**Background**
Hotels send drinks, meals and parcels up to rooms at all hours, and each trip takes someone away from the desk. They need a delivery robot that staff load in the lobby. It rides the lift, calls the room, opens for the guest and returns to its charging dock. The maker builds service robots, assembles by hand and buys in most electronics. It plans 3,000 a year as a mid-priced product. Large press tools do not pay at that volume.

**Goals**
- Carry 10 kg in one closed compartment that takes a box 250 wide, 200 deep and 200 mm tall without tilting it.
- Open by itself within 4 s, and push with no more than 20 N if a hand is in the way.
- Travel at up to 1.5 m/s, and stop from there within 1 m, laden, on a level floor.
- Climb, hold on and descend 1:12 ramps; cross square sills of 10 mm and lift gaps of 30 mm.
- Run 8 hours on a charge at an average of 60 W.
- Lean less than 2 degrees when pushed sideways at the top with 30 N.

**Constraints**
- At most 560 mm across, turning on the spot within that circle; at most 1.1 m high; at most 55 kg empty.
- The dock's sprung contacts stand 90 and 120 mm above the floor.
- A stop button to ISO 13850 within easy reach.
- Spills stay in the compartment, which is wiped out in place, and do not reach the electrics.
- One person can change the battery with the robot upright.
- Indoor use among guests: no cables outside, no gaps that catch fingers.

---

**What the corridor asks**

Laden, the robot weighs 47 + 10 = 57 kg, or 559 N. A 1:12 ramp pulls it back with 559 × 0.083 = 46 N. The 30 N push at about 0.95 m is a tipping moment of 28.5 N m. I take a tyre friction of 0.42 as the slippery case.

**A round base that turns about its middle**

Two driven wheels on a central axle turn the robot inside its own outline. Putting the axle 150 mm toward one end would free the middle for the battery, but the far side would then sweep a radius of 250 + 150 = 400 mm, outside the 280 allowed. So the wheels stand 380 mm apart on the centre line, and four castors carry the rest.

The robot travels scanner first, with the door trailing. In that direction the leading castor's wheel touches 146 mm ahead of the axle and the side pair 90 mm ahead, so they meet a lift gap in turn. A 63 mm castor sinks 31.5 − √(31.5² − 15²) = 3.8 mm into a 30 mm gap.

Battery and motors lie lowest, most of the electronics above them, and the compartment floor at 545 mm. An 8 mm steel base plate carries castors and suspension, and keeps weight low.

**Keeping the tyres loaded**

With rigid wheels, a dip would leave the robot standing on its castors. Each wheel therefore hangs on an aluminium arm that pivots 155 mm ahead of the axle. A coil spring 110 mm from the pivot presses with 144 N. With the wheel's own weight, each tyre bears 135 N and loses 3.4 N per mm of a dip under both wheels, over 20 mm of travel either way.

The pivot is 116 mm above the floor, so driving adds to the tyre load and braking reduces it. Under braking each tyre keeps 135 / (1 + 0.42 × 116/155) = 103 N, and the pair brakes with 86 N. That gives 1.5 m/s² and a stop in 0.75 m. It also holds the 46 N of the ramp facing downhill.

Soft springs alone would let the body roll. The empty robot's castors carry about 190 N, on a support line 77 mm from the centre: 15 N m against 28.5. A spring-steel leaf, 3 × 42 mm, joins the two arms and resists a height difference with 16 N/mm. The push shifts 28.5 / 0.38 = 75 N between the wheels, which is 4.7 mm over 380 mm, or 0.7 degrees. The leaf is tilted 26 degrees so that its plane passes through the pivot axis; a level one would be bent edgewise.

**Drive torque**

The ramp needs 46 × 0.07 / 2 = 1.6 N m at each wheel. Bought hub motors give 5 N m rated and 9 peak. At 205 rpm a 140 mm wheel runs 1.5 m/s. Each has a 5 N m spring brake that falls in without current. No reducer is needed.

The wheel stands 43 mm outboard of its arm and twists it with 135 × 0.043 = 5.8 N m. The two pivot bushes, about 21 mm apart, take 276 N each from this twist at rest, or about 3 MPa. With both wheels fully raised, tyre load and pressure grow by half.

**A door that stays inside the robot**

A hinged door over a 280 mm opening would swing that far out toward the guest. A curved leaf of smoked polycarbonate turns about the robot's axis instead, inside the covers, through 100 degrees. It hangs from a whole 4 mm aluminium disc, with no spokes to shear a finger.

The leaf weighs about 0.55 kg with its centre some 170 mm out. That tilts the hub with 0.9 N m, or 51 N on each of two 6001 bearings with centres 18 mm apart. Four acetal rollers stand 1.5 mm clear of a stiffening band at the leaf's foot. Two back it when shut and two when open, so a push meets a roller instead of bending the leaf.

The leaf slides 5 to 7 mm behind the side covers' edges, where a small finger could be drawn in. A soft rubber lip, bonded inside each edge, narrows that to 1.5 mm. It stands clear of the leaf, so it adds no drag.

A 60 rpm worm gear motor drives a 30-tooth pinion on a sector of a 300-tooth wheel. The door turns at 36 degrees a second and opens in 2.8 s. Even if the door weighed 1.8 kg, all of it at 200 mm radius, reaching speed in 0.2 s would need 0.23 N m; the drive gives 2.4. A current limit holds it there, because at 3 N m a finger at the inner end of the leaf's roof would meet 3 / 0.13 = 23 N. At 2.4 N m it meets 2.4 / 0.13 = 18 N, and one at the upright edge 2.4 / 0.2 = 12 N. Tooth load is then 2.4 / 0.15 = 16 N. The worm holds the door shut without power.

Motor and spindle sit by their pilots in two holes reamed in one jig, so nobody sets the gear mesh.

**The compartment and its spills**

A moulded tub and hood form a space 280 × 245 mm at the floor and 320 high, narrowing slightly toward the roof. The floor lies 81 mm below the sill. The free height over the sill is 239 mm, which passes the 200 mm box upright. A 6 mm rim round the tub's apron and 4 mm collars round its open holes send spills back into the tub.

**Frame and covers**

A self-supporting shell would have to come apart for every repair. Laser-cut plates on steel pillars and aluminium profile posts carry the load instead, and the covers fasten to them. Plates and bent sheet need no press tools.

At 3,000 a year, I expect moulds to pay for the curved covers, in 3 to 3.7 mm ABS. Bosses and ribs are drafted, and side holes are drilled in jigs, which keeps slides out of the tools. The door leaf, window and light ring are polycarbonate.

**Power, sensing and stopping**

A 25.6 V, 20 Ah iron-phosphate pack holds 512 Wh: 8.5 hours at 60 W. Nickel-plated brass strips behind slots at 90 and 120 mm meet the dock.

The laser scanner looks through a slot between 257 and 298 mm. Two depth cameras and eight range sensors add to it. The stop button is 640 mm high on the left flank, seen from the door, where the rear shell begins. At the back it would lie 415 mm behind the door's face; here it lies 265 mm behind it, and 150 mm from the rear. On the right the open door needs the room. A yellow ring, 60 mm across, gives it the background that ISO 13850 asks for. It stands 27 mm proud at a body radius of 214, so it stays inside the base's circle. It brakes the wheels first; then a relay cuts the drive supply and the spring brakes close.

**Cables**

Motor leads leave the axles inward and rise through notches in the base plate, with slack for the arms. One loom climbs at the rear left, where the door never passes, through soft grommets. Each skirt and the rear shell part from the harness at one keyed plug.

**Building and servicing it**

Castors, arms and motors go on the base plate first, then driver and battery. The populated deck is screwed down on its pillars, which loads the springs. Scanner covers, compartment, top plate, door and cap follow from above, then the side covers and skirts.

To change the battery, two screws free the rear skirt and two more the gate. The 140 mm wide pack slides out between pillars 196 mm apart.

**Check against the brief**

- Payload 10 kg and box size: met; 239 mm free height, about 275 mm free width. On a 200 mm strip of the 3 mm bin deck, between posts 220 mm apart, 98 N give 98 × 220 / 4 / (200 × 3² / 6) = 18 MPa; it yields at about 160.
- Opening: met, 2.8 s. Hand force: by calculation 12 N at the leaf's upright edge and 18 N at the inner end of its roof. There 2.6 N m would reach 20 N, so the current limit must hold within 8%; to be tested with the door moving.
- Speed: 1.5 m/s at 205 rpm, with no margin, so not shown; the motor's speed, laden and on a low battery, has to be worked out.
- Stopping: 0.75 m by calculation at friction 0.42, which leaves 0.25 / 1.5 = 0.17 s to react; the delay has to be worked out and the stop tested.
- Ramp 1:12: met on torque and grip. Downhill only 40 N is left to slow the robot, and from 1.5 m/s it would need 1.5² / (2 × 40/57) = 1.6 m. The controller therefore holds descents to 1.1 m/s, which stops in 1.1² / (2 × 40/57) = 0.86 m.
- Sill of 10 mm: missed at a crawl on a slippery floor. From standstill the leading castor needs a push of tan(acos(21.5/31.5)) = 1.07 times its load, and the drive wheels then need a friction of about tan(acos(60/70)) = 0.60. The controller therefore takes every sill with a run-up at 0.3 m/s. After a stop it backs off for a new one, which needs the sensors named below. Empty, the run-up brings 47 × 0.3² / 2 = 2.1 J, and lifting the drive wheels takes 2 × (135 + 3.4 × 10 / 2) × 0.01 = 3.0 J, so the tyres must help; to be worked out, then tested. If the test fails, would the buyer accept small ramps?
- Gap of 30 mm: met when crossed squarely, with 3.8 mm of sink. A castor wheel is 28 mm wide and could drop in if it swivels along the gap, so the robot must not turn there.
- Running time: not assured; a new pack lasts 8.5 hours only if fully discharged, and once the pack has lost more than 6% of its capacity, it falls short.
- Lean: 0.7 degrees by calculation; to be tested.
- Size: met, a turning circle of 503 mm over the power switch's bezel, and 970 mm high. Mass: met, 47 kg.
- Dock heights, battery change: met.
- Stop button: 640 mm high and backed in yellow. Someone at the door reaches 265 mm back along the left side for it, and someone on the right must reach round the body; to be tested, and if that fails, a second button is needed. ISO 13850 also asks for performance level c or better, not yet worked out.
- Spills: rim and collars are in place; to be tested with water. Wiping in place: met, through the open door.
- Cables: met; none shows outside.
- Finger gaps: a fascia and a guard close off the door drive, and the rubber lips leave 1.5 mm in front of the leaf, too little for a finger. The lips end 4 mm short of the covers' lower corners and about 10 mm short of the upper ones, where a small finger could still be drawn in. So it could behind the leaf, whose inside runs at a radius of 198 mm past the hood's right edge at √(142² + 126²) = 190. Missed until both are closed.
- Price: not costed; moulds, bought units and assembly have to be added up before moulds are ordered.

Two weak spots remain. Below the door only a depth camera, 442 mm high, and two range sensors, 68 and 158 mm high, look back, all level; they see no drop close to the robot, so it may back up only over ground it has mapped. The compartment hood's mould shuts at only 0.7 degrees along its front edges, so wear and some flash are to be expected there.

The model below still lacks four changes; they hold up its release, and so does the sill test:

1. Add more sensors below the door that stop the robot for anything on the floor behind it, or a drop; a map shows no child. Their number, aim and range have to be worked out for the speed at which it backs up.
2. Fit a 25 Ah pack: 640 Wh still gives 8 hours with a quarter lost. It needs more room and adds about 1.4 kg, so tray, strap and gate have to be laid out anew.
3. Run the rubber lips into the covers' corners, and give the hood's right edge one.
4. Lean the hood's front edges more; the leaf's have 3.2 degrees.

design.py (build123d, millimetres) builds the pieces and their assembly, and ends with product, the parts list, where each made piece names the folder of its shop programs. Its other words: bodies: what moves as one, the first standing still; joins: how the copies of a body hold; joints: a tree, each at 0 in the pose drawn; stops: copies that meet at the end of a range; couples: gears, screws, belts and cables; rolls: how it runs on the floor; springs: their two ends; cables: drawn only; order: each copy with the way it comes from, and how far; show: about six seconds of the product at work; along: threaded on before the wire is fixed; carries: the load of its use; yearly: how many are made in a year; spec: the ratings, loads, sizes and flows of such a product; drives: what moves each axis; tools: tool points with their payload. Part 1 of 4:

FILE: design.py
"""Hotel delivery robot: a round differential base, one bin and a rotary door. The door faces -y; it travels toward +y, scanner first."""
from functools import cache
from math import acos, atan2, copysign, cos, degrees, hypot, pi, radians, sin, sqrt, tan

from build123d import *


# ---- Skin
WALL, REAR_WALL = 3, 3.7
SEAM = 0.3  # each cover stands this far back from a joint line
BOND = 0.1  # glue line
DRAFT, LEAST_DRAFT = 1, 0.6
EDGE_LEAN = 3.2  # of hidden upright edges, beside which cavity and core shut on each other
COVE, RIB_COVE = WALL / 2, WALL / 4  # inside corners of mouldings: between walls, and at a rib's root
FAR = 300  # beyond the robot's radius
BASE_R = 250
SKIRT_LOW, SKIRT_FULL = (229, 28), 140  # (radius, height), and where it reaches BASE_R
RING_Z, RING_TOP, RING_R, RING_TOP_R = 212, 242, 249, 245
RING_WALL, RING_INNER_R, RING_FOOT_R = 3.5, 230, 215
LED_W, LED_T, LED_RISE = 10, 2, 0.5
BODY_R, FLARE_TOP, TAPER_Z, NECK = 214, 500, 770, (209.5, 930)
SILL_Z = 626
COLLAR_R = 208
SCOOP_R = 430  # the collar's bevel is an arc of this radius, led along SCOOP
SCOOP = [(-285, 230), (-249, 290), (-225, 345), (-208, 404), (-195, 470), (-185, 550), (-178.5, 626), (-173, 720), (-169.5, 830), (-168, 940)]  # y, z
WINDOW_TIP, WINDOW_CORNER, WINDOW_LOW = (74, 448), (54, 467), 408  # x, z
DOOR_EDGE = [(140.5, 620), (150, 720), (154, 810), (155, 900)]  # x, z
LIP_W, LIP_GAP = 5, 1.5  # a soft lip behind each of these edges keeps fingers out, clear of the leaf
SHOULDER_Z, SHOULDER_SLOPE, SHOULDER_ROUND = 888, 0.19, 2.5
SHOULDER_BEND = [(-95, 868), (-126, 855), (-140, 833), (-146, 790)]  # y, z
CHEEK_LIP = (-130, -30)  # from y to y
STRIP_W, STRIP_L, STRIP_Z, STRIP_T = 32, 380, 593, 1.6
NECKLINE = [(172, 935), (150, 875), (106, 797), (56, 755), (0, 742)]  # the rear shell's U: x, z
PANEL_LAP, CAP_STEP_Y, CAP_SEAM = 16, 95, 1
RECESS_SIDE = [(215, 934), (181, 884), (215, 744)]  # the rear camera's recess: y, z
RECESS_TOP, RECESS_LOW = (75, 910), (62, 818)  # x, z
LENS_SLOT, LENS_Z = (92, 11), 896
SONAR_D, PANEL_SONAR_X, PANEL_SONAR_Z = 12, (-41, -17.5, 17.5, 41), 793  # range sensors
SKIRT_SONAR_Z, CONTACT_Z, CONTACT_SLOT = (68, 158), (90, 120), (42, 11)  # openings in each skirt half
SWITCH_Z, POWER_ANGLE, POWER_D, SOCKET_ANGLE, SOCKET_D = 188, 74, 19, 84, 16  # on the right flank
STOP_ANGLE, STOP_Z, STOP_D, STOP_HEAD = 255, 640, 22, (40, 27)  # the stop button stands proud of the rear shell, over 600 high as ISO 13850 asks
STOP_BACKING = (60, 31, 0.5)  # its yellow ring: outside, inside, thickness
HOOD_TONGUE, HOOD_TONGUE_AT = (12, 16), (231, -6)  # behind the front shell's edges
GATE_POCKET, GATE_LIP = (16, 3, 0.8), 0.9  # in the hood, behind a lip: length, width and depth of the room for the rear shell's gate mark
SLOT_Z, SLOT_TOP, SLOT_APEX, SLOT_KNEE = 257, 298, 152, 222  # the scanner looks out over 259 degrees, between two walls in a V
CAP_LOW, CAP_LOW_R = 825, 208.6
CAP_ROWS = [(205.8, 6, 0), (205, 3, 30), (202.8, 0.8, 60), (200, 0, 90), (194, 0, 90), (188, 0, 90), (182, 0, 90), (176, 0, 90), (170, 0, 90)]  # radius, drop below the top, degrees that it faces up
RIM_R, RIM_Z, RIM_SLOPE, RIM_CROWN = 200, 939, 0.18, 3000  # rim and dish: radius, height on the axis, rearward slope, radius of the crown
DISH_R, DISH_Z, DISH_SLOPE = 170, 936, 0.115
BROW = [(0, -148), (45, -141), (72, -124), (90, -115), (116, -122), (142, -130), (175, -132), (230, -132)]  # the cap's edge over the door: x, y
PLINTH_HALF, PLINTH_FRONT, PLINTH_BACK_R, PLINTH_Z, PLINTH_TILT, PLINTH_FLARE, PLINTH_COVE, PLINTH_CORNER = 108, -20, 200, 958, 3.5, 0.45, 6, 17
SCREEN_W, SCREEN_H, SCREEN_Y = 170, 127, 66  # opening for an 8 inch display
MIC_Y, MIC_R, PINHOLE = -82, 38, 2  # microphone ports
GRILLE_X, GRILLE_Y, GRILLE_R, GRILLE_PITCH = 126, 4, 167.5, 6.5  # speaker grilles
MESH_T, MESH_LAP, MESH_NOTCH = 0.3, 3.5, 7.6  # water-repellent cloth under each grille
DOOR_LOW, DOOR_LOW_R, DOOR_R, DOOR_ROLL_Z, DOOR_ROLL_R, DOOR_ROOF, DOOR_TOP_R = 610, 202.5, 200, 863, 40, 15, 130
DOOR_WALL, DOOR_HALF, DOOR_GAP, DOOR_SWING = 3.5, 54, 3, 100

# ---- Running gear
WHEEL_D, WHEEL_W, WHEEL_X, AXLE_D, AXLE_FLAT = 140, 45, 190, 16, 6
AXLE_Z = WHEEL_D / 2
STATOR_R, STATOR_L, DRUM_R, DRUM_MOUTH, HUB_SEATS, INBOARD_BEARING = 49.3, 20, (53, 60), -17, (-20, 10), (17, 30, 7)  # 6903
BRAKE_R, BRAKE_LINING, BRAKE_GAP = (22, 35), 1.5, 0.3
# The arms trail their pivots: driving presses the tyres down, and braking hands weight to the castors. The wheels rise and fall 20.
ARM_X, ARM_W, ARM_H, ARM_REACH, ARM_TAIL, ARM_NOSE, ARM_SWING, BLOCK_H = 147, 30, 20, 155, 14, 183, 7.5, 30
PIVOT_Y, PIVOT_Z = ARM_REACH, AXLE_Z + AXLE_FLAT + BLOCK_H + ARM_H / 2
ARM_TOP = PIVOT_Z + ARM_H / 2
PIN_D, PIN_PLAY, PIN_HEAD, PIN_GROOVE = 10, 0.04, (15, 3), (8, 1.05)  # the groove takes DIN 6799 size 8
BUSH_D, BUSH_PRESS, BUSH_L, BUSH_FLANGE = 12, 0.05, 10, (18, 1)
SADDLE_HALF, SADDLE_GAP, SADDLE_PITCH, SADDLE_THREAD = 26, 0.5, (16, 38), 16
SPRING_REACH, SPRING_D, SPRING_WIRE, SPRING_COILS, SPRING_FREE = 110, 30, 3.5, 12, 111
ROLL_LEAF_W, ROLL_LEAF_T = 42, 3  # the anti-roll leaf resists a difference between the wheels with 16 N/mm, so that the body stands on the whole track
ROLL_LEAF_TILT, ROLL_LEAF_REACH = 26, 169  # its plane passes through the pivots' axis, so that the arms never bend it edgewise
ROLL_LEAF_PITCH, ROLL_LEAF_THREAD = (16, 24), 9
SEAT_T, SEAT_SPIGOT, SEAT_THREAD = 3, (22.6, 12), 8
BUMP, BUMP_POST, DROOP = (20, 15), 60, (15, 8)
CASTOR_R, CASTOR_ANGLES, CASTOR_D, CASTOR_W, CASTOR_TRAIL, CASTOR_PLATE, CASTOR_PITCH = 168, (0, 132, 180, 228), 63, 28, 22, (60, 3), 48

# ---- Frame
SHEET, THIN, FOOT_HOLE, LEAD_IN, EDGE_BREAK, THREAD_DEPTH = 3, 2, 15, 0.5, 0.4, 15
BASE_Z, BASE_T, BASE_PLATE_R = 82, 8, 236
BASE_TOP = BASE_Z + BASE_T
PILLAR_AT, PILLAR_D, PILLAR_L = (212, 350), 16, 132  # the battery slides out between the rear pair
DECK_Z, DECK_T, DECK_R = BASE_TOP + PILLAR_L, 4, 229
DECK_TOP = DECK_Z + DECK_T
POST_W, POST_CORE, LOWER_POST_L, UPPER_POST_L = 20, 4.2, 308, 335
LOWER_POSTS, UPPER_POSTS = [(110, 45), (110, -125)], [(160, 60), (160, -60)]
BIN_DECK_Z, BIN_DECK_R = DECK_TOP + LOWER_POST_L, 202
BIN_DECK_TOP = BIN_DECK_Z + SHEET
TOP_Z, TOP_R, TOP_FRONT, TOP_BACK = BIN_DECK_TOP + UPPER_POST_L, 186, -122, 177
TOP_TOP = TOP_Z + SHEET
STAY_AT, STAY_L = (58, 170), 60  # the cap stands on two stays and the two side rails
CAP_RAIL_X, CAP_HEAD_X, CAP_SCREW_Z, RAIL_JOGGLE, RAIL_TOP = 205.2, 208, 835, (775, 812), 843
SKIRT_LUGS, LUG_W, LUG_LAND = [(62, -210), (185, -116)], 20, 7
WELL_X, WELL_Y, WELL_Z, WELL_D, WELL_THREAD = 95, 210, BASE_Z + BASE_T / 2, 10, 9  # the rear skirt's two screws go level into the base plate's edge
SLOT_POSTS = [(0, 136), (-170, 20), (170, 20)]
RAIL_X, RAIL_W, RAIL_SCREW_Y, RAIL_HEAD_X, RAIL_LOW, RAIL_HIGH, RAIL_FOOT_X = 209.5, 30, 9, 213.6, (562, 606), (650, 755), 192
BRACKET_X, BRACKET_Y, BRACKET_Z, BRACKET_W = 45, -205, 330, 20
PEG_D, PEG_BORE, PEG_Y, PEG_GROMMET_D = 8, 4.6, -197, 12  # two pegs of the front shell push into grommets in the brackets
STRIP_MAGNET, STRIP_NOTCH, KEEPER = (8, 5), 8.6, (18, 1.5)
STRIP_HOLDS = [(210.2, 462), (RAIL_X, 584), (RAIL_X, 725)]  # x, z of the steel that a side strip's magnets hold on: a keeper, and the rail twice
CONTACT_T, CONTACT_W, CONTACT_DEPTH, CONTACT_SCREW_X = 1, 10, 13, 28
CONTACT_TAG_X, CONTACT_TAG_D = 39, 2.2  # the lead is soldered into a tag, so no current passes a screw
CLEVIS_X, CLEVIS_W, CLEVIS_PITCH = ARM_W / 2 + BUSH_FLANGE[1] + 0.4 + SHEET / 2, 35, 14
SPRING_FITTED = DECK_Z - ARM_TOP - 2 * SEAT_T
LOOM_AT, GROMMET_D, GROMMET_LAND = (-112, 143), 24, 4
DECK_GROMMETS = [(-88, -92), (88, -92)]
CLIP_AT, CLIP_D, CLIP_REACH, MOTOR_LEAD = (105, -70), 9, 10.5, 6

# ---- Bin and door drive
BIN_W, BIN_D, BIN_H, BIN_CORNER, BIN_DRAFT, BIN_JOINT, APRON_R = 280, 245, 320, 20, 0.7, 600, 204
BIN_RIB = 5
BIN_FLOOR = BIN_DECK_TOP + BIN_RIB + WALL
BIN_CUPS, BIN_EARS = [(70, 155), (165, 0)], (308, 190)  # all outside the hood
APRON_RIM, APRON_COLLAR, KERB_T = 6, 4, 1.8  # a rim round the apron and a collar round each hole send spills back into the tub
HOOD_FRONT, FASCIA_Z, FASCIA_HALF, JAMB_Y, JAMB_R, JAMB_TOP = -126, 882, 86, -108, (207, 201), 856
GUARD_R, GUARD_Z, GUARD_HALF = 125.7, 895, 106  # the fascia under the carrier and the cap's guard over it shut the drive off from the doorway
MODULE, PINION_TEETH, WHEEL_TEETH, GEAR_W, PINION_ANGLE = 1, 30, 300, 8, 208
BACKLASH = 0.3  # off the teeth of each wheel: the acetal sector takes up 0.52 of the 0.6 as it warms to 60 C
SECTOR_INNER, SECTOR_SCREW_R, SECTOR_SCREW_ANGLES, TOOTH_STEP = 112, 130, (120, 158, 196), 360 / WHEEL_TEETH
SECTOR_TEETH = [PINION_ANGLE + (k + 0.5) * TOOTH_STEP for k in range(-round(DOOR_SWING / TOOTH_STEP) - 3, 3)]
SECTOR_ENDS = (SECTOR_TEETH[0] - TOOTH_STEP / 2, SECTOR_TEETH[-1] + TOOTH_STEP / 2)
CARRIER_Z, CARRIER_T, CARRIER_R, DOOR_SCREW_R, DOOR_SCREW_ANGLES = TOP_TOP + 12, 4, 147, 140, (-38, -13, 13, 38)
CARRIER_TOP = CARRIER_Z + CARRIER_T
HUB_D, HUB_FLANGE, HUB_SCREW_R, HUB_LIP, HUB_PRESS = 36, (58, 7), 23.5, (24, 2), 0.02  # N7
BEARING = (12, 28, 8)  # 6001
BEARING_GAP, INNER_SPACER, OUTER_SPACER = 10, (16, 12.1), (27.9, 24)
BEARING_STACK = 2 * BEARING[2] + BEARING_GAP
SPINDLE_FOOT, SPINDLE_SHOULDER, SPINDLE_PLAY, SPINDLE_THREAD, SPINDLE_WASHER = (24, 6), 16, 0.01, 10, (18, 6.4, 1.6)
ARC_T, ARC_H, ARC_HALF = 3, 12, 49.5
ARC_R = DOOR_LOW_R - DOOR_WALL - 0.15
ROLLER_D, ROLLER_L, ROLLER_Z, ROLLER_ANGLES = 13, 16, BIN_JOINT + 4, (-25, 25, 84, 146)
ROLLER_PLAY, ROLLER_CROWN = 1.5, 3  # the door hangs clear at any height, and meets the plain rollers when it is pushed
ROLLER_R = ARC_R - ARC_T - ROLLER_D / 2 - ROLLER_PLAY
DOOR_STOP, DOOR_STOP_R, HALL_R, MAGNET_ANGLE = (10, 10), 122, 98, 158
MOTOR_HOLES, MOTOR_SHAFT = [(25, -9), (25, 9), (-8, -9), (-8, 9)], (6, 5.5, 14.5)  # shaft: diameter, across its flat, length
PILOT_D, PILOT_PLAY, PILOT_L = 10, 0.04, 2.5  # motor and spindle sit by their pilots in two holes reamed in one jig, which fix the mesh
PINION_WASHER = (9, 3.2, 0.8)

# ---- Electrics
BATTERY, BATTERY_Y, STRAP_W, STRAP_SCREW_X, PAD_T = (140, 244.4, 122.4), 30, 60, 85, 2
STRAP_PLAY, GATE_W, GATE_H, GATE_SCREW_X = 1, 130, 60, 48
GATE_Y = BATTERY_Y + BATTERY[1] / 2 + PAD_T
BATTERY_PLUG, BATTERY_PAD, SCREEN_PAD = (40, 80), (124, 50, 3), (110, 20, 7)  # the pads are squeezed by about a third
SONAR_L, SWITCH_DEPTH = 14, 28
DRIVER, DRIVER_AT, DRIVER_PITCH = (150, 97, 31), (0, -152), (142, 60)
COMPUTER, COMPUTER_AT, COMPUTER_PITCH = (170, 112, 48), (0, -16), (160, 80)
RADIO, RADIO_AT, RADIO_PITCH = (56, 90, 24), (163, -45), 82
FAN, FAN_AT, FAN_PITCH = (60, 15), (0, 92), 50
SCANNER, SCANNER_Y, SCANNER_PITCH = (50, 70), 185, 40
CAMERA, CAMERA_PITCH, FRONT_CAMERA_Y, FRONT_CAMERA_Z, REAR_BRACKET_Y, CAMERA_BRACKET_W = (90, 25, 25), 45, -171, 442, 154.5, 70
SCREEN_MODULE, SCREEN_GASKET, SCREEN_GAP, SCREEN_PLATE_Z, SCREEN_PITCH = (184, 142, 7), 1.5, 1, 944, (198, 100)
TABLET, TABLET_PITCH = (100, 64), (92, 56)
SPEAKER, SPEAKER_AT, SPEAKER_PITCH = 40, (144, 60, 927), 33
PCB_T, PCB_RISE, DECK_RISE, PCB_EDGE = 1.6, 8, 12, 4  # standoffs count from the far face of their sheet
POWER_BOARD, POWER_AT = (130, 100), (0, -127)
MOTION_BOARD, MOTION_AT = (70, 90), (-158, -42)
DOOR_BOARD, DOOR_BOARD_AT = (96, 52), (0, 160)
COUPLER, COUPLER_PITCH, COUPLER_PLUG, COUPLER_SEAT = (30, 16, 13), 38, (26, 22, 9), -2  # each cover's leads end in one keyed plug
SKIRT_COUPLER_AT, SHELL_COUPLER_AT = (150, -100), (40, 138)
# Sockets that face up, from the middle of their board or unit
POWER_PLUGS = {"battery": (-50, 30), "drive": (39, 30), "stop": (56, 30), "door": (56, 14), "run": (56, 2), "front dock": (-56, 13), "rear dock": (-56, 1), "socket": (-56, -11),
               "button": (-43, -42), "motion": (-26, -42), "scanner": (-9, -42), "fan": (3, -42), "computer": (17, -42), "head": (32, -42), "radio": (45, -42)}
MOTION_PLUGS = {"supply": (0, -38), "drive": (26, -26), "battery": (26, -8), "computer": (26, 10), "door": (14, 38), "lights": (-10, 38),
                "sonar 1": (-28, -26), "sonar 2": (-28, -9), "sonar 3": (-28, 8), "sonar 4": (-28, 25)}
DOOR_PLUGS = {"supply": (-39, -8), "bus": (-39, 8), "motor": (-22, -19), "shut": (8, -19), "open": (26, -19), "sonars": (20, 19)}
DRIVER_PLUGS = {"left": (-52, 22), "right": (52, 22), "supply": (18, 0), "bus": (45, -22), "run": (0, 24)}
COMPUTER_PLUGS = {"supply": (17, -44), "front camera": (58, -44), "motion": (-62, -20), "radio": (62, -20), "scanner": (20, 42), "head": (-30, 42), "rear camera": (-55, 42)}
RADIO_PLUGS = {"supply": (0, -22), "data": (0, 12)}

# ---- Middle lines of the bent sheet pieces
CLEVIS_PATH = [(-CLEVIS_X, -11), (-CLEVIS_X, PIVOT_Z - BASE_TOP - SHEET / 2), (CLEVIS_X, PIVOT_Z - BASE_TOP - SHEET / 2), (CLEVIS_X, -11)]


def hat(left, right, foot, low, high):
    return [(left - foot, low), (left, low), (left, high), (right, high), (right, low), (right + foot, low)]


STRAP_PATH = hat(-BATTERY[0] / 2 - THIN, BATTERY[0] / 2 + THIN, 22, THIN / 2, BATTERY[2] + STRAP_PLAY + THIN / 2)
TRAY_END = BATTERY[1] / 2 + THIN / 2
TRAY_PATH, TRAY_W = [(-TRAY_END, 40), (-TRAY_END, THIN / 2), (BATTERY[1] / 2, THIN / 2)], 2 * STRAP_PATH[-1][0]
GATE_PATH = [(28, SHEET / 2), (SHEET / 2, SHEET / 2), (SHEET / 2, GATE_H)]
CONTACT_PATH = [*hat(-16.5, 16.5, 17, -CONTACT_T / 2, CONTACT_DEPTH - 1.7)[:-1], (CONTACT_TAG_X + 4, -CONTACT_T / 2)]
RAIL_PATH = [(RAIL_FOOT_X - 9, SHEET / 2), (RAIL_X - SHEET / 2, SHEET / 2),
             *[(x - SHEET / 2, z - BIN_DECK_TOP) for x, z in ((RAIL_X, RAIL_JOGGLE[0]), (CAP_RAIL_X, RAIL_JOGGLE[1]), (CAP_RAIL_X, RAIL_TOP))]]
BRACKET_PATH = [(24, THIN / 2), (THIN / 2, THIN / 2), (THIN / 2, BRACKET_Z + 11 - DECK_TOP)]
FRONT_CAMERA_PATH = [(24, -SHEET / 2), (SHEET / 2, -SHEET / 2), (SHEET / 2, FRONT_CAMERA_Z - 12 - BIN_DECK_Z)]
LENS_TILT = atan2(RECESS_SIDE[0][0] - RECESS_SIDE[1][0], RECESS_SIDE[0][1] - RECESS_SIDE[1][1])
LENS_Y = RECESS_SIDE[1][0] + (LENS_Z - RECESS_SIDE[1][1]) * tan(LENS_TILT)
REAR_CAMERA = Plane((0, LENS_Y, LENS_Z), (1, 0, 0), (0, cos(LENS_TILT), -sin(LENS_TILT))).offset(-CAMERA[2] - WALL - 1)
REAR_SHEET = REAR_CAMERA.offset(-SHEET / 2).origin
REAR_CAMERA_PATH = [(TOP_BACK, SHEET / 2), (REAR_BRACKET_Y, SHEET / 2), (REAR_BRACKET_Y, REAR_SHEET.Z - TOP_TOP - (REAR_SHEET.Y - REAR_BRACKET_Y) / tan(LENS_TILT)),
                    (REAR_SHEET.Y + 9 * sin(LENS_TILT), REAR_SHEET.Z - TOP_TOP + 9 * cos(LENS_TILT))]

UP = (Align.CENTER, Align.CENTER, Align.MIN)
DOWN = (Align.CENTER, Align.CENTER, Align.MAX)
SIDES = (-1, 1)


def polar(r, angle):
    """A place in plan; angles count from the door's middle toward +x."""
    return r * sin(radians(angle)), -r * cos(radians(angle))


def grid(dx, dy, at=(0, 0)):
    return [(at[0] + i * dx / 2, at[1] + j * dy / 2) for i in SIDES for j in SIDES]


def both_sides(points):
    return [(side * p[0], *p[1:]) for side in SIDES for p in points]


def level(z):
    return Plane.XY.offset(z)


def across(y):
    """The x-z plane at y; it faces the door."""
    return Plane.XZ.offset(-y)


def block(x=(-FAR, FAR), y=(-FAR, FAR), z=(0, 1000)):
    return Solid.make_box(x[1] - x[0], y[1] - y[0], z[1] - z[0], Plane((x[0], y[0], z[0])))


def turned(profile, arc=360):
    """A body of revolution through (radius, height), where a third number rounds the corner; part of a turn lies evenly about -y."""
    with BuildPart() as body:
        with BuildSketch(Plane.XZ.rotated((0, 0, -90 - arc / 2))) as outline:
            Polygon(*[corner[:2] for corner in profile], align=None)
            for r, z, rounding in (corner for corner in profile if len(corner) == 3):
                fillet(outline.vertices().sort_by_distance((r, z))[0], rounding)
        revolve(axis=Axis.Z, revolution_arc=arc)
    return body.part


def prism(plane, outline, amount, both=False):
    with BuildPart() as body:
        with BuildSketch(plane):
            Polygon(*outline, align=None)
        extrude(amount=amount, dir=plane.z_dir, both=both)
    return body.part


def edges_at(piece, z):
    """The level edges of a piece at one height."""
    return piece.edges().filter_by(lambda edge: all(abs((edge @ t).Z - z) < 0.01 for t in (0, 0.5, 1)))


def edges_on(piece, first, second):
    """The edges of a piece where the skins of two forms meet."""
    return piece.edges().filter_by(lambda edge: all(form.shell().distance_to(edge @ t) < 0.01 for form in (first, second) for t in (0.3, 0.7)))


def peg(at, way, d, length, draft=DRAFT):
    """A drafted boss or core pin: d across at its start, growing along its way."""
    return Solid.make_cone(d / 2, d / 2 + length * tan(radians(draft)), length, Plane(at, z_dir=way))


def rod(at, way, d, length):
    return Solid.make_cylinder(d / 2, length, Plane(at, z_dir=way))


def body_r(z):
    """The body's radius: a flare, a cylinder and a slight neck, in tangent arcs."""
    start, (r, end) = (FLARE_TOP, (RING_TOP_R, RING_TOP)) if z < FLARE_TOP else (TAPER_Z, NECK)
    if FLARE_TOP <= z <= TAPER_Z:
        return BODY_R
    arc = ((end - start) ** 2 + (r - BODY_R) ** 2) / (2 * (r - BODY_R))
    return BODY_R + arc * (1 - sqrt(1 - ((z - start) / arc) ** 2))


@cache
def barrel(inset):
    at = lambda z: (body_r(z) - inset, z)
    low, high = RING_TOP - 6, NECK[1] + 6
    with BuildPart() as body:
        with BuildSketch(Plane.XZ):
            with BuildLine():
                ThreePointArc(at(low), at((low + FLARE_TOP) / 2), at(FLARE_TOP))
                Line(at(FLARE_TOP), at(TAPER_Z))
                ThreePointArc(at(TAPER_Z), at((TAPER_Z + high) / 2), at(high))
                Polyline(at(high), (0, high), (0, low), at(low))
            make_face()
        revolve(axis=Axis.Z)
    return body.part


@cache
def scoop(inset):
    """All that lies behind the collar's bevel."""
    sag = SCOOP_R - sqrt(SCOOP_R**2 - FAR**2)
    with BuildPart() as body:
        for y, z in SCOOP:
            with BuildSketch(level(z)):
                with BuildLine():
                    arc = ThreePointArc((-FAR, y + inset + sag), (0, y + inset), (FAR, y + inset + sag))
                    Polyline(arc @ 1, (FAR, FAR), (-FAR, FAR), arc @ 0)
                make_face()
        loft()
    return body.part


@cache
def front_form(inset):
    with BuildPart() as body:
        add(barrel(inset))
        add(scoop(inset), mode=Mode.INTERSECT)
        add(rod((0, 0, RING_TOP), (0, 0, 1), 2 * (COLLAR_R - inset), SILL_Z + 20 - RING_TOP))
    return body.part


def skirt_r(z):
    """The skirt's radius: one arc that tucks it under."""
    tuck = BASE_R - SKIRT_LOW[0]
    arc = ((SKIRT_FULL - SKIRT_LOW[1]) ** 2 + tuck**2) / (2 * tuck)
    return BASE_R - arc + sqrt(arc**2 - max(SKIRT_FULL - z, 0) ** 2)


@cache
def bowl(inset):
    at = lambda z: (skirt_r(z) - inset, z)
    low, high = SKIRT_LOW[1] - 5, RING_Z + 5
    with BuildPart() as body:
        with BuildSketch(Plane.XZ):
            with BuildLine():
                ThreePointArc(at(low), at(SKIRT_FULL / 2), at(SKIRT_FULL))
                Polyline(at(SKIRT_FULL), at(high), (0, high), (0, low), at(low))
            make_face()
        revolve(axis=Axis.Z)
    return body.part


def shoulder_z(y):
    return SHOULDER_Z + SHOULDER_SLOPE * y


def under_shoulder():
    return prism(Plane.YZ, [(-FAR, 0), (FAR, 0), (FAR, shoulder_z(FAR)), (-FAR, shoulder_z(-FAR))], FAR, both=True)


def below_shoulder(drop=0):
    """What lies under the shoulder, where it bends down beside the door."""
    with BuildPart() as body:
        with BuildSketch(Plane.YZ.shift_origin((0, 0, -drop))):
            with BuildLine():
                edge = Spline((0, SHOULDER_Z), *SHOULDER_BEND, tangents=[(-1, -SHOULDER_SLOPE), (-0.1, -1)])
                Polyline(edge @ 1, (-FAR, SILL_Z), (-FAR, 0), (0, 0), edge @ 0)
            make_face()
        extrude(amount=FAR, both=True)
    return body.part


def on_shoulder(edge):
    """An edge along the top of the body's outer face."""
    x, y, z = edge @ 0.5
    return abs(hypot(x, y) - body_r(z)) < BOND and min((edge @ 0).Z, (edge @ 1).Z) > CAP_LOW


def door_outline(out):
    """The leaf's section, moved outward by out: its foot, the start, middle and end of the roll, and the roof's edge."""
    roll = lambda a: (DOOR_R - DOOR_ROLL_R + (DOOR_ROLL_R + out) * cos(radians(a)), DOOR_ROLL_Z + (DOOR_ROLL_R + out) * sin(radians(a)))
    end = roll(90 - DOOR_ROOF)
    return (DOOR_LOW_R + out, DOOR_LOW), roll(0), roll(40), end, (DOOR_TOP_R - 10, end[1] + (end[0] - DOOR_TOP_R + 10) * tan(radians(DOOR_ROOF)))


@cache
def door_form(out, arc=360):
    foot, start, middle, end, top = door_outline(out)
    with BuildPart() as body:
        with BuildSketch(Plane.XZ.rotated((0, 0, -90 - arc / 2))):
            with BuildLine():
                ThreePointArc(start, middle, end)
                Polyline(end, top, (0, top[1]), (0, DOOR_LOW), foot, start)
            make_face()
        revolve(axis=Axis.Z, revolution_arc=arc)
    return body.part


def beside_leaf():
    """What lies beyond the leaf's two edges, which lean in toward the sill behind the cheeks."""
    top, low = DOOR_ROLL_Z + 5, DOOR_LOW - 5
    outline = [(0, top), (-(top - low) * tan(radians(EDGE_LEAN)), low), (FAR, low), (FAR, top)]
    return [prism(Plane.XZ, [(side * x, z) for x, z in outline], 2 * FAR).rotate(Axis.Z, side * DOOR_HALF) for side in SIDES]


def door_room(grow=0):
    """The cap's opening for the door; it widens toward the cap's lower edge, behind the cheeks."""
    arc, low = 2 * DOOR_HALF + grow, CAP_LOW - 5
    roll = lambda a: (DOOR_R - DOOR_ROLL_R + (DOOR_ROLL_R + DOOR_GAP + grow) * cos(radians(a)), DOOR_ROLL_Z + (DOOR_ROLL_R + DOOR_GAP + grow) * sin(radians(a)))
    (r, z), (*_, middle, end, top) = roll(EDGE_LEAN), door_outline(DOOR_GAP + grow)
    with BuildPart() as room:
        with BuildSketch(Plane.XZ.rotated((0, 0, -90 - arc / 2))):
            with BuildLine():
                ThreePointArc((r, z), middle, end)
                Polyline(end, top, (0, top[1]), (0, low), (r + (z - low) * tan(radians(EDGE_LEAN)), low), (r, z))
            make_face()
        revolve(axis=Axis.Z, revolution_arc=arc)
    return room.part


def panel_room(grow=0):
    """The cap's opening over the sensor panel; its edges lean, behind the rear shell."""
    y, low, lift = CAP_STEP_Y - grow, CAP_LOW - 5, CAP_SEAM + grow
    top = shoulder_z(y) + lift
    return prism(Plane.YZ, [(y - (top - low) * tan(radians(EDGE_LEAN)), low), (FAR, low), (FAR, shoulder_z(FAR) + lift), (y, top)], FAR, both=True)


SCREEN_PLANE = Plane((0, 0, PLINTH_Z), (1, 0, 0), (0, -sin(radians(PLINTH_TILT)), cos(radians(PLINTH_TILT))))
DISH_PLANE = Plane((0, 0, DISH_Z), (1, 0, 0), (0, -DISH_SLOPE, 1))


def cap_z(x, y):
    """The cap's top: a sloping dish that blends into a steeper rim."""
    t = min(max((hypot(x, y) - DISH_R) / (RIM_R - DISH_R), 0), 1)
    dish = DISH_Z + DISH_SLOPE * y
    return dish + (RIM_Z + RIM_SLOPE * y - y * y / (2 * RIM_CROWN) - dish) * t * t * (3 - 2 * t)


def cap_ring(r, height):
    """A contour of the cap in smooth spans: a circle less the brow, lifted to height(x, y)."""
    back = CAP_ROWS[0][0] - r
    with BuildSketch() as plan:
        Circle(r)
        with BuildLine():
            brow = Spline(*[(-x, y + back) for x, y in BROW[:0:-1]], *[(x, y + back) for x, y in BROW])
            Polyline(brow @ 1, (BROW[-1][0], -FAR), (-BROW[-1][0], -FAR), brow @ 0)
        make_face(mode=Mode.SUBTRACT)
    front = plan.edges().sort_by(Axis.Y)[0]
    corner = front.vertices().sort_by(Axis.X)[-1]
    start = degrees(atan2(corner.X, -corner.Y))
    steps = (0.012, 0.04, 0.09, 0.15, 0.2, 0.24, 0.28, 0.33, 0.41)
    turns = (start + 1, start + 3.5, start + 9, 76, 90, 102, 114, 126, 140, 160)
    points = sorted((p.X, p.Y) for p in (front @ t for t in (*steps, 0.5, *(1 - t for t in steps))))
    points += [polar(r, a) for a in (*turns, 180, *(-t for t in turns[::-1]))]
    points = [Vector(x, y, height(x, y)) for x, y in points]
    contour = Edge.make_spline(points, periodic=True)
    knots = (0, 18, *range(22, 28), *range(31, 37), len(points))
    spans = [(points + points[:1])[a:b + 1] for a, b in zip(knots, knots[1:])]
    return Wire([Edge.make_spline(span, [contour.tangent_at(p) for p in (span[0], span[-1])], scale=False) for span in spans])


@cache
def cap_form(inset):
    """The cap as a solid: wall, rolled rim, dished top and plinth."""
    rings = [cap_ring(CAP_LOW_R - inset, lambda x, y: CAP_LOW - inset)]
    rings += [cap_ring(r - inset * cos(radians(a)), lambda x, y: cap_z(x, y) - drop - inset * sin(radians(a))) for r, drop, a in CAP_ROWS]
    dome = Solid(Shell([Face(rings[0]), *Shell.make_loft(rings[:2], ruled=True).faces(), *Shell.make_loft(rings[1:5]).faces(), *Shell.make_loft(rings[4:]).faces(), Face(rings[-1])]))
    with BuildPart() as plinth:
        for depth in (34, inset):
            out = depth * PLINTH_FLARE - 1.1 * inset
            with BuildSketch(SCREEN_PLANE.offset(-depth)) as outline:
                with Locations((0, PLINTH_FRONT - out)):
                    Rectangle(2 * (PLINTH_HALF + out), FAR, align=(Align.CENTER, Align.MIN))
                Circle(PLINTH_BACK_R + depth * 0.1 - 1.1 * inset, mode=Mode.INTERSECT)
                fillet(outline.vertices(), PLINTH_CORNER + out)
        loft(ruled=True)
        fillet(plinth.faces().sort_by(SortBy.AREA)[-2].edges(), 4.5 - inset)
    with BuildPart() as cove:
        floor = DISH_PLANE.offset(-inset - BOND)
        add(plinth.part)
        with Locations(floor):
            Cylinder(FAR, 40, align=DOWN)
        fillet(cove.faces().filter_by(floor).sort_by(Axis.Z)[-1].inner_wires()[0].edges(), PLINTH_COVE + inset)
        split(bisect_by=floor.offset(-1))
        add(block(x=(-GRILLE_X - 3, GRILLE_X + 3), y=(PLINTH_FRONT - 25, SCREEN_Y + 75)), mode=Mode.INTERSECT)
    with BuildPart() as body:
        add(dome)
        add(plinth.part + cove.part)
    return body.part


def slot_room(ahead, low, high):
    """What lies behind the scanner's V, moved ahead by so much; the V leans back by its draft."""
    with BuildPart() as body:
        for z in (low, high):
            y = SEAM + WALL + (z - SLOT_Z) * tan(radians(DRAFT)) - ahead
            with BuildSketch(level(z)):
                Polygon((-FAR, y), (-SLOT_KNEE + ahead / 3, y), (0, y + SLOT_APEX - WALL - ahead / 5), (SLOT_KNEE - ahead / 3, y), (FAR, y), (FAR, FAR), (-FAR, FAR), align=None)
        loft(ruled=True)
    return body.part


def scanner_slot():
    """The room that the scanner looks through, rounded where the V meets the roof."""
    with BuildPart() as slot:
        add(slot_room(0, SLOT_Z - 1, SLOT_TOP))
        fillet(edges_at(slot, SLOT_TOP).sort_by(Axis.Y)[:4], COVE)
    return slot.part


@cache
def panel_form(inset):
    """The sensor panel as a solid, with the camera's recess."""
    (y0, z0), (y1, z1), (y2, z2) = RECESS_SIDE
    lean = (RECESS_TOP[0] - RECESS_LOW[0]) / (RECESS_TOP[1] - RECESS_LOW[1])
    with BuildPart() as recess:
        for y in (y1 - 10, y0):
            out = inset + (y - y1) * tan(radians(3 * DRAFT))
            corners = [(RECESS_LOW[0] + out * (1 - lean), RECESS_LOW[1] - out), (RECESS_TOP[0] + out * (1 + lean), RECESS_TOP[1] + out)]
            with BuildSketch(across(y)) as outline:
                Polygon(*corners, *[(-x, z) for x, z in corners[::-1]], align=None)
                fillet(outline.vertices(), 8 + out)
        loft(ruled=True)
        add(prism(Plane.YZ, [(y0 - 1.2 * inset, z0), (y1 - 1.1 * inset, z1 + 0.2 * inset), (y2 - 1.03 * inset, z2), (FAR, z1)], FAR, both=True), mode=Mode.INTERSECT)
        fillet(recess.edges().filter_by(lambda edge: max((edge @ 0).Y, (edge @ 1).Y) < y0 - 9), COVE + inset)
    with BuildPart() as body:
        add(barrel(WALL + BOND + inset))
        add(recess.part, mode=Mode.SUBTRACT)
        if inset == WALL:
            fillet(edges_on(body, recess.part, barrel(WALL + BOND + inset)), COVE)
    return body.part


def window_plug(grow):
    """The smiling window's outline, through the front of the body."""
    (tx, tz), (cx, cz) = WINDOW_TIP, WINDOW_CORNER
    with BuildPart() as body:
        with BuildSketch(across(-COLLAR_R + 30)) as outline:
            with BuildLine():
                ThreePointArc((-tx, tz), (0, WINDOW_LOW), (tx, tz))
                FilletPolyline((tx, tz), (cx, cz), (-cx, cz), (-tx, tz), radius=22)
            make_face()
            fillet(outline.vertices().filter_by(lambda v: abs(v.X) > tx - 0.1), 3)
            offset(amount=grow + SEAM)
        extrude(amount=60, dir=(0, -1, 0))
    return body.part


def rail_land(side, way, low, high, at=RAIL_X):
    """A flat inside a shell's edge, where it lies on the side rail or carries a keeper."""
    face = lambda y: (at + (RAIL_SCREW_Y + 3 - y) * tan(radians(LEAST_DRAFT)), y)
    return prism(level(low), [(side * x, way * y) for x, y in (face(SEAM), face(28), (at + 2, 28), (at + 2, SEAM))], high - low)


def strip_notches():
    """In the side seams: they pass and locate the strips' magnets."""
    return [rod((side * (x - 1), 0, z), (side, 0, 0), STRIP_NOTCH, 8) for side in SIDES for x, z in STRIP_HOLDS]


def rail_holes(side, way, heights, head=RAIL_HEAD_X):
    """Countersunk holes for ISO 10642 M3, over a side rail."""
    hole = turned([(0, -6), (1.7, -6), (1.7, -1.66), (4.36, 1), (0, 1)])
    return [Plane((side * head, way * RAIL_SCREW_Y, z), z_dir=(side, 0, 0)) * hole for z in heights]


def skirt_sonars():
    return [(0, -skirt_r(z) + 1.5, z) for z in SKIRT_SONAR_Z]


def panel_sonars():
    return [(x, sqrt((body_r(PANEL_SONAR_Z) - WALL) ** 2 - x * x) - 1.5, PANEL_SONAR_Z) for x in PANEL_SONAR_X]


def sonar_bore(at, inward):
    """A seat for a range sensor, and a drafted lead-in behind it."""
    at, way = Vector(at), Vector(0, inward, 0)
    return [rod(at - way * 6, way, SONAR_D + BOND, 8.5), peg(at + way * 2.5, way, SONAR_D + BOND, 8)]


def folded(plane, path, thickness, width):
    """A strip of sheet bent along the middle line path, to an inside radius of one thickness."""
    with BuildPart() as strip:
        with BuildSketch(plane):
            with BuildLine():
                FilletPolyline(*path, radius=1.5 * thickness)
            trace(line_width=thickness)
        extrude(amount=width / 2, both=True)
    return strip.part


def bin_form(out, z0, z1, front=0):
    """The compartment from its joint at z0 to a floor or roof at z1, grown by out; it narrows by its draft."""
    way = 1 if z1 > z0 else -1
    with BuildPart() as body:
        for z in (z0, z1 + way * out):
            grow = 2 * out + 2 * (BIN_JOINT - BIN_FLOOR - abs(z - BIN_JOINT)) * tan(radians(BIN_DRAFT))
            with BuildSketch(level(z)):
                with Locations((0, -front / 2)):
                    RectangleRounded(BIN_W + grow, BIN_D + front + grow, BIN_CORNER + grow / 2)
        loft(ruled=True)
        fillet(body.faces().sort_by(Axis.Z)[-(way > 0)].edges(), 6 + out)
    return body.part


def tooth_edges(teeth, angles):
    """Involute teeth of 20 degrees at the given angles, each from the middle of one gap to the next."""
    pitch = MODULE * teeth / 2
    base = pitch * cos(radians(20))
    involute = lambda r: degrees(tan(acos(min(base / r, 1))) - acos(min(base / r, 1)))
    half = lambda r: degrees((pi * MODULE / 2 - BACKLASH) / (2 * pitch)) + involute(pitch) - involute(r)
    radii = (pitch - 1.25 * MODULE, pitch, pitch + MODULE)
    edges = []
    for a in angles:
        up, down = ([polar(r, a + side * half(r)) for r in radii[::-side]] for side in SIDES)
        edges += [Edge.make_line(polar(radii[0], a - 180 / teeth), up[0]), Edge.make_three_point_arc(*up), Edge.make_line(up[-1], down[0]),
                  Edge.make_three_point_arc(*down), Edge.make_line(down[-1], polar(radii[0], a + 180 / teeth))]
    return edges


# ---- Covers

@cache
def skirt_half(inset, pocket):
    with BuildPart() as body:
        add(bowl(inset))
        if pocket:  # the screws' wells
            add([peg((side * WELL_X, inset - WELL_Y - WALL, WELL_Z), (0, -1, 0), WELL_D + 1.4 * inset, 40) for side in SIDES], mode=Mode.SUBTRACT)
    return body.part


@cache
def skirt_moulding(pocket):
    with BuildPart() as fittings:
        for x, y in both_sides(SKIRT_LUGS):
            for reach in (-10, 60):
                grow = 2 * (reach - LUG_LAND / 2) * tan(radians(LEAST_DRAFT))
                with BuildSketch(across(y - reach)):
                    with Locations((x, BASE_Z - WALL / 2)):
                        Rectangle(LUG_W + grow, WALL + grow)
            loft(ruled=True)
        for z in CONTACT_Z:
            add([peg((side * CONTACT_SCREW_X, CONTACT_DEPTH - skirt_r(z), z), (0, -1, 0), 6.5, 14) for side in SIDES])
        for x, y, z in skirt_sonars():
            add(peg((x, y + 9, z), (0, -1, 0), SONAR_D + 4, 12))
        add(bowl(WALL / 3), mode=Mode.INTERSECT)
    with BuildPart() as skirt:
        add(skirt_half(0, pocket))
        add(block(y=(-FAR, -SEAM), z=(SKIRT_LOW[1] + SEAM, RING_Z)), mode=Mode.INTERSECT)
        add(skirt_half(WALL, pocket), mode=Mode.SUBTRACT)
        add(fittings.part)
        inner = BASE_R - WALL - 0.2
        lap = prism(level(SKIRT_FULL), [(-inner + 0.2, 6), (-inner + 1.2, 6), (-inner + 1.6, -26), (-inner - 1, -26), (-inner - 1, -SEAM), (-inner, -SEAM)], 30)
        add(lap & prism(Plane.YZ, [(y, SKIRT_FULL + z) for y, z in ((6, 4.6), (6, 23.4), (-26, 24), (-26, 4))], -FAR))  # laps behind the other half
        for z in CONTACT_Z:
            with BuildSketch(across(8 - skirt_r(z))):
                with Locations((0, z)):
                    SlotOverall(*CONTACT_SLOT)
            extrude(amount=12, mode=Mode.SUBTRACT)
            add([peg((side * CONTACT_SCREW_X, CONTACT_DEPTH - skirt_r(z), z), (0, -1, 0), 2.4, 9.2, -LEAST_DRAFT) for side in SIDES], mode=Mode.SUBTRACT)
        add([bore for at in skirt_sonars() for bore in sonar_bore(at, 1)], mode=Mode.SUBTRACT)
    return skirt.part


def lug_holes():
    return [rod((x, y, BASE_Z - 5), (0, 0, 1), 5.5, 6) for x, y in both_sides(SKIRT_LUGS)]


def flank(angle, r=BASE_R, z=SWITCH_Z):
    """On the outside of the skirt or the body, facing outward."""
    return Plane((*polar(r, angle), z), (0, 0, 1), (*polar(1, angle), 0))


STOP_PLANE = flank(STOP_ANGLE, BODY_R, STOP_Z)


def make_front_skirt(drilled=True):
    with BuildPart() as skirt:
        add(skirt_moulding(False))
        if drilled:
            add(lug_holes(), mode=Mode.SUBTRACT)
            for angle, d in ((POWER_ANGLE, POWER_D), (SOCKET_ANGLE, SOCKET_D)):
                with Locations(flank(angle)):
                    Hole(d / 2 + 0.25, 6)
    return skirt.part


def make_rear_skirt():
    """The battery's cover: its lugs only slide under the base plate."""
    with BuildPart() as skirt:
        add(skirt_moulding(True))
        add([rod((side * WELL_X, -WELL_Y, WELL_Z), (0, -1, 0), 4.5, WALL) for side in SIDES], mode=Mode.SUBTRACT)
    return skirt.part


def make_ring_diffuser():
    """One half. It is bonded into its skirt's rim and comes off with it; its foot slides onto the deck."""
    spigot, roof, low, top, cove = BASE_R - WALL - BOND, RING_TOP - RING_WALL, RING_Z + SEAM, RING_TOP - SEAM, RING_WALL / 2
    with BuildPart() as ring:
        add(turned([(spigot - 1.3, RING_Z - 4), (spigot - 0.1, RING_Z - 4), (spigot, low), (RING_R, low), (RING_R - 0.03, low + 2), (RING_TOP_R, top),
                    (RING_INNER_R - WALL, top, cove + WALL), (RING_INNER_R - RING_WALL, DECK_TOP + WALL, cove), (RING_FOOT_R + 0.2, DECK_TOP + WALL),
                    (RING_FOOT_R, DECK_TOP), (RING_INNER_R, DECK_TOP), (RING_INNER_R + 0.5, roof, cove), (RING_TOP_R - 3.3, roof, cove)]))
        add(block(y=(-FAR, -SEAM)), mode=Mode.INTERSECT)
    return ring.part


def make_front_shell(drilled=True):
    with BuildPart() as bosses:
        add([peg((side * BRACKET_X, PEG_Y, BRACKET_Z), (0, -1, 0), PEG_D, 30, LEAST_DRAFT) for side in SIDES])
        chamfer(bosses.edges().filter_by(GeomType.CIRCLE).group_by(Axis.Y)[-1], 2 * LEAD_IN)
        add(barrel(WALL / 3), mode=Mode.INTERSECT)
    with BuildPart() as shell:
        add(front_form(0))
        add(block(y=(-FAR, -SEAM), z=(RING_TOP, SILL_Z - SEAM)), mode=Mode.INTERSECT)
        add(front_form(WALL), mode=Mode.SUBTRACT)
        add(window_plug(0.5), mode=Mode.SUBTRACT)
        add(bosses.part)
        for side in SIDES:
            add(peg((side * BRACKET_X, PEG_Y, BRACKET_Z), (0, -1, 0), PEG_BORE, 22, -LEAST_DRAFT), mode=Mode.SUBTRACT)
            add(rail_land(side, -1, RAIL_LOW[0] - 8, RAIL_LOW[1] + 8))
            if drilled:
                add(rail_holes(side, -1, RAIL_LOW), mode=Mode.SUBTRACT)
        add(strip_notches(), mode=Mode.SUBTRACT)
    return shell.part


def make_front_window():
    back = COLLAR_R - WALL - BOND
    band = lambda inner, outer: turned([(inner, WINDOW_LOW - 20), (outer, WINDOW_LOW - 20), (outer, WINDOW_CORNER[1] + 20), (inner, WINDOW_CORNER[1] + 20)], 90)
    with BuildPart() as window:
        add(band(back - 1.5, COLLAR_R - 0.6))
        add(window_plug(5), mode=Mode.INTERSECT)
        add(band(back, COLLAR_R) - window_plug(0), mode=Mode.SUBTRACT)  # leaves a flange for the bond
    return window.part


@cache
def cheek(drilled):
    inner = BODY_R - WALL - BOND
    with BuildPart() as shell:
        add(barrel(0))
        add(block(x=(0, FAR), y=(-FAR, -SEAM), z=(SILL_Z + SEAM, SHOULDER_Z + 5)), mode=Mode.INTERSECT)
        add(scoop(0), mode=Mode.INTERSECT)
        add(below_shoulder(), mode=Mode.INTERSECT)
        add(barrel(WALL) & scoop(WALL), mode=Mode.SUBTRACT)
        with BuildSketch(across(0)):  # the door's opening
            with BuildLine():
                edge = Spline(*DOOR_EDGE)
                Polyline(edge @ 1, (-10, DOOR_EDGE[-1][1]), (-10, DOOR_EDGE[0][1]), edge @ 0)
            make_face()
        extrude(amount=FAR, dir=(0, -1, 0), mode=Mode.SUBTRACT)
        fillet(shell.edges().filter_by(on_shoulder), SHOULDER_ROUND)
        add(turned([(inner, SILL_Z), (BODY_R + 1, SILL_Z), (BODY_R + 1, SILL_Z + 3 * SEAM), (inner, SILL_Z + SEAM)]), mode=Mode.SUBTRACT)  # draft
        lip = turned([(inner - 1.5, SILL_Z - 6), (inner, SILL_Z - 6), (inner, SILL_Z + SEAM), (inner + 1, SILL_Z + SEAM), (inner + 1, SILL_Z + 9), (inner - 1.5, SILL_Z + 3)])
        add((lip & block(x=(DOOR_EDGE[0][0], FAR), y=(-FAR, CHEEK_LIP[1])) & scoop(1)) - block(y=(-FAR, CHEEK_LIP[0]), z=(0, SILL_Z + SEAM)))
        add(rail_land(1, -1, RAIL_HIGH[0] - 8, RAIL_HIGH[1] + 8))
        add(strip_notches(), mode=Mode.SUBTRACT)
        if drilled:
            add(rail_holes(1, -1, RAIL_HIGH), mode=Mode.SUBTRACT)
    return shell.part


def make_right_cheek(drilled=True):
    return cheek(drilled)


def make_left_cheek(drilled=True):
    with BuildPart() as shell:
        add(cheek(drilled))
        mirror(about=Plane.YZ, mode=Mode.REPLACE)
    return shell.part


def make_right_edge_lip():
    """Fills the gap between the cheek's edge and the leaf."""
    edge = [(x + 1, z) for x, z in DOOR_EDGE]
    with BuildPart() as lip:
        add(prism(across(0), edge + [(x + LIP_W, z) for x, z in edge[::-1]], FAR))
        add(block(z=(SILL_Z + 4, CAP_LOW - 5)), mode=Mode.INTERSECT)
        add(scoop(WALL + BOND), mode=Mode.INTERSECT)
        add(door_form(LIP_GAP), mode=Mode.SUBTRACT)
    return lip.part


def make_left_edge_lip():
    with BuildPart() as lip:
        add(make_right_edge_lip())
        mirror(about=Plane.YZ, mode=Mode.REPLACE)
    return lip.part


def neckline(grow):
    """What the rear shell's U leaves open, grown by a lap."""
    half = [(x + grow * x / NECKLINE[0][0], z - grow * (1 - x / NECKLINE[0][0]) ** 0.5) for x, z in NECKLINE]
    with BuildPart() as body:
        with BuildSketch(across(20)):
            with BuildLine():
                edge = Spline(*half, *[(-x, z) for x, z in half[-2::-1]])
                Line(edge @ 1, edge @ 0)
            make_face()
        extrude(amount=FAR, dir=(0, 1, 0))
    return body.part

def make_rear_shell(drilled=True):
    panel = NECKLINE[-1][1] - PANEL_LAP  # the wall thins where the sensor panel begins
    keeper_x, keeper_z = STRIP_HOLDS[0]
    with BuildPart() as shell:
        add(barrel(0))
        add(block(y=(SEAM, FAR), z=(SLOT_TOP + WALL, NECK[1] + 3)), mode=Mode.INTERSECT)
        add(barrel(REAR_WALL), mode=Mode.SUBTRACT)
        add(barrel(WALL) & turned([(0, panel - 12), (BODY_R - REAR_WALL - 0.2, panel - 12), (BODY_R - WALL + 0.2, panel), (BODY_R, 1000), (0, 1000)]), mode=Mode.SUBTRACT)
        add(under_shoulder(), mode=Mode.INTERSECT)
        add(neckline(0), mode=Mode.SUBTRACT)
        fillet(shell.edges().filter_by(on_shoulder), SHOULDER_ROUND)
        for side in SIDES:
            add(rail_land(side, 1, RAIL_LOW[0] - 8, RAIL_HIGH[1] + 8))
            add(rail_land(side, 1, keeper_z - 10, keeper_z + 10, keeper_x))
        add(strip_notches(), mode=Mode.SUBTRACT)
        if drilled:
            add([hole for side in SIDES for hole in rail_holes(side, 1, RAIL_LOW + RAIL_HIGH)], mode=Mode.SUBTRACT)
            with Locations(STOP_PLANE):
                Hole(STOP_D / 2 + 0.25, 6)  # IEC 60947-5-1, 22 mm
    return shell.part


def make_sensor_panel():
    with BuildPart() as sleeves:
        add([peg((x, y - 9, z), (0, 1, 0), SONAR_D + 4, 12) for x, y, z in panel_sonars()])
        add(barrel(WALL + 1), mode=Mode.INTERSECT)
    with BuildPart() as panel:
        add(panel_form(0))
        add(neckline(PANEL_LAP), mode=Mode.INTERSECT)
        add(under_shoulder(), mode=Mode.INTERSECT)
        add(panel_form(WALL), mode=Mode.SUBTRACT)
        add(sleeves.part)
        add([bore for at in panel_sonars() for bore in sonar_bore(at, -1)], mode=Mode.SUBTRACT)
        with BuildSketch(across(LENS_Y)):
            with Locations((0, LENS_Z)):
                SlotOverall(*LENS_SLOT)
        extrude(amount=12, both=True, mode=Mode.SUBTRACT)
    return panel.part


def make_side_strip():
    with BuildPart() as strip:
        add(barrel(-STRIP_T))
        with BuildSketch(Plane.XZ):
            with Locations((0, STRIP_Z)):
                SlotOverall(STRIP_L, STRIP_W, rotation=90)
        extrude(amount=FAR, mode=Mode.INTERSECT)
        add(barrel(-BOND), mode=Mode.SUBTRACT)
        add([peg((0, -x - STRIP_MAGNET[1], z), (0, 1, 0), STRIP_MAGNET[0] + 2 * BOND, STRIP_T) for x, z in STRIP_HOLDS], mode=Mode.SUBTRACT)  # seats of the magnets
    return strip.part


def make_scanner_deck():
    with BuildPart() as deck:
        add(barrel(0))
        add(block(z=(RING_TOP, SLOT_Z)), mode=Mode.INTERSECT)
        fillet(deck.faces().sort_by(Axis.Z)[-1].edges(), WALL)
        add(barrel(WALL) & block(z=(0, SLOT_Z - WALL)), mode=Mode.SUBTRACT)
        fillet(edges_at(deck, SLOT_Z - WALL), COVE)
        add(slot_room(2 * WALL, RING_TOP - 1, SLOT_Z + 1), mode=Mode.INTERSECT)
        add(block(y=(SEAM, FAR)), mode=Mode.INTERSECT)
        with BuildSketch(level(SLOT_Z)):
            with Locations(*[(x, y + 7) for x, y in SLOT_POSTS]):
                RectangleRounded(16, 30, 4)
        extrude(amount=-WALL)
        with BuildSketch(level(SLOT_Z)):
            with Locations(*SLOT_POSTS):
                Circle(4.5 / 2)
            with Locations((0, SCANNER_Y)):
                RectangleRounded(SCANNER[0] + 2, SCANNER[0] + 2, 5)
        extrude(amount=-WALL, mode=Mode.SUBTRACT)
    return deck.part


def make_scanner_hood():
    top = SLOT_TOP + WALL
    rib, lip = body_r(top + 6) - REAR_WALL - SEAM, body_r(top) - GATE_LIP
    length, width, depth = GATE_POCKET
    with BuildPart() as hood:
        add(barrel(0))
        add(slot_room(WALL, SLOT_Z, top), mode=Mode.INTERSECT)
        with BuildSketch(level(SLOT_Z)):
            with Locations(*[(x, y + 8) for x, y in SLOT_POSTS]):
                RectangleRounded(16, 32, 4)
            with Locations(*SLOT_POSTS):
                Circle(4.5 / 2, mode=Mode.SUBTRACT)
        extrude(amount=WALL)
        add(scanner_slot(), mode=Mode.SUBTRACT)
        with BuildSketch(level(SLOT_Z)):
            with Locations(*both_sides([HOOD_TONGUE_AT])):
                RectangleRounded(*HOOD_TONGUE, 1)
        extrude(amount=WALL)
        add(turned([(rib - 2, top), (rib + 0.3, top), (rib, top + 6), (rib - 1.6, top + 6)], 140).rotate(Axis.Z, 180))  # locates the rear shell
        fillet(edges_at(hood, top).filter_by(GeomType.CIRCLE).sort_by(SortBy.RADIUS)[0], RIB_COVE)
        add(turned([(lip - width + 0.1, top - depth), (lip - 0.1, top - depth), (lip, top), (lip - width, top)], degrees(length / lip)).rotate(Axis.Z, 180), mode=Mode.SUBTRACT)
    return hood.part


def speaker_screws():
    return both_sides([(SPEAKER_AT[0] + k * SPEAKER_PITCH / 2, SPEAKER_AT[1] - k * SPEAKER_PITCH / 2) for k in SIDES])


def pinholes():
    """Two speaker grilles and seven microphone ports."""
    field = [(GRILLE_X + i * GRILLE_PITCH * cos(radians(30)), GRILLE_Y + (j + i % 2 / 2) * GRILLE_PITCH) for i in range(10) for j in range(20)]
    field = [(x, y) for x, y in field if hypot(x, y) < GRILLE_R and all(hypot(x - u, y - v) > 6.5 for u, v in speaker_screws())]
    return both_sides(field) + [(0, MIC_Y)] + [(x, y + MIC_Y) for x, y in (polar(MIC_R, a) for a in range(0, 360, 60))]


def plinth_z(x, y):
    return PLINTH_Z + y * tan(radians(PLINTH_TILT))


def make_top_cap(drilled=True):
    stays, stay_z = both_sides([STAY_AT]), TOP_TOP + STAY_L
    seats = [(stays, stay_z, plinth_z, 9, 4.9), (speaker_screws(), SPEAKER_AT[2], cap_z, 6.5, 2.4), (grid(*SCREEN_PITCH, (0, SCREEN_Y)), SCREEN_PLATE_Z + THIN, plinth_z, 6.5, 2.4)]
    with BuildPart() as bosses:
        add([peg((x, y, z), (0, 0, 1), d, 40) for places, z, _, d, _ in seats for x, y in places])
        guard = turned([(GUARD_R - 0.7, GUARD_Z), (GUARD_R + 0.7, GUARD_Z), (GUARD_R + 1.15, RIM_Z), (GUARD_R - 1.15, RIM_Z)], 180)
        add(guard & prism(across(0), [(-GUARD_HALF, GUARD_Z - 1), (GUARD_HALF, GUARD_Z - 1), (GUARD_HALF + 1, DISH_Z), (-GUARD_HALF - 1, DISH_Z)], FAR))
        add(cap_form(WALL / 3), mode=Mode.INTERSECT)
    with BuildPart() as cap:
        add(cap_form(0))
        add(cap_form(WALL), mode=Mode.SUBTRACT)
        add(door_room(), mode=Mode.SUBTRACT)
        add(panel_room(), mode=Mode.SUBTRACT)
        add(bosses.part)
        add([peg((x, y, z), (0, 0, 1), bore, top(x, y) - z - 0.8 * WALL, -LEAST_DRAFT) for places, z, top, _, bore in seats for x, y in places], mode=Mode.SUBTRACT)
        add([rod((x, y, stay_z), (0, 0, 1), 5, 8.5) for x, y in stays], mode=Mode.SUBTRACT)  # M4 heat-set inserts
        for side in SIDES:  # flats for the side rails
            flat = [(side * (CAP_RAIL_X + 0.18), CAP_LOW), (side * CAP_RAIL_X, RAIL_TOP + 0.5)]
            add(prism(Plane.XZ, flat + [(side * (CAP_RAIL_X + 1.5), z) for _, z in flat[::-1]], RAIL_W / 2 + 1, both=True))
            add(prism(Plane.XZ, flat + [(side * (CAP_RAIL_X - 3), z) for _, z in flat[::-1]], RAIL_W / 2 + 1, both=True), mode=Mode.SUBTRACT)
            if drilled:
                add([hole for way in SIDES for hole in rail_holes(side, way, [CAP_SCREW_Z], CAP_HEAD_X)], mode=Mode.SUBTRACT)
        with BuildSketch(level(PLINTH_Z - 10)):
            with Locations((0, SCREEN_Y)):
                RectangleRounded(SCREEN_W, SCREEN_H, 1.5)
        extrude(amount=30, mode=Mode.SUBTRACT)
        add([rod((x, y, cap_z(x, y) - 6), (0, 0, 1), PINHOLE, 9) for x, y in pinholes()], mode=Mode.SUBTRACT)
    return cap.part


def make_grille_mesh():
    """It lies in the dish's plane, notched round the speaker's bosses"""
    with BuildPart() as mesh:
        with BuildSketch() as outline:
            Circle(GRILLE_R + MESH_LAP)
            with Locations((GRILLE_X - MESH_LAP, GRILLE_Y - MESH_LAP)):
                Rectangle(FAR, FAR, align=(Align.MIN, Align.MIN), mode=Mode.INTERSECT)
            fillet(outline.vertices(), 2)
            for (x, y), way in zip(speaker_screws()[2:], SIDES):
                with Locations((x + way * MESH_NOTCH / 2, y * hypot(1, DISH_SLOPE))):
                    SlotCenterToCenter(MESH_NOTCH, MESH_NOTCH, mode=Mode.SUBTRACT)
        extrude(amount=MESH_T)
    return mesh.part
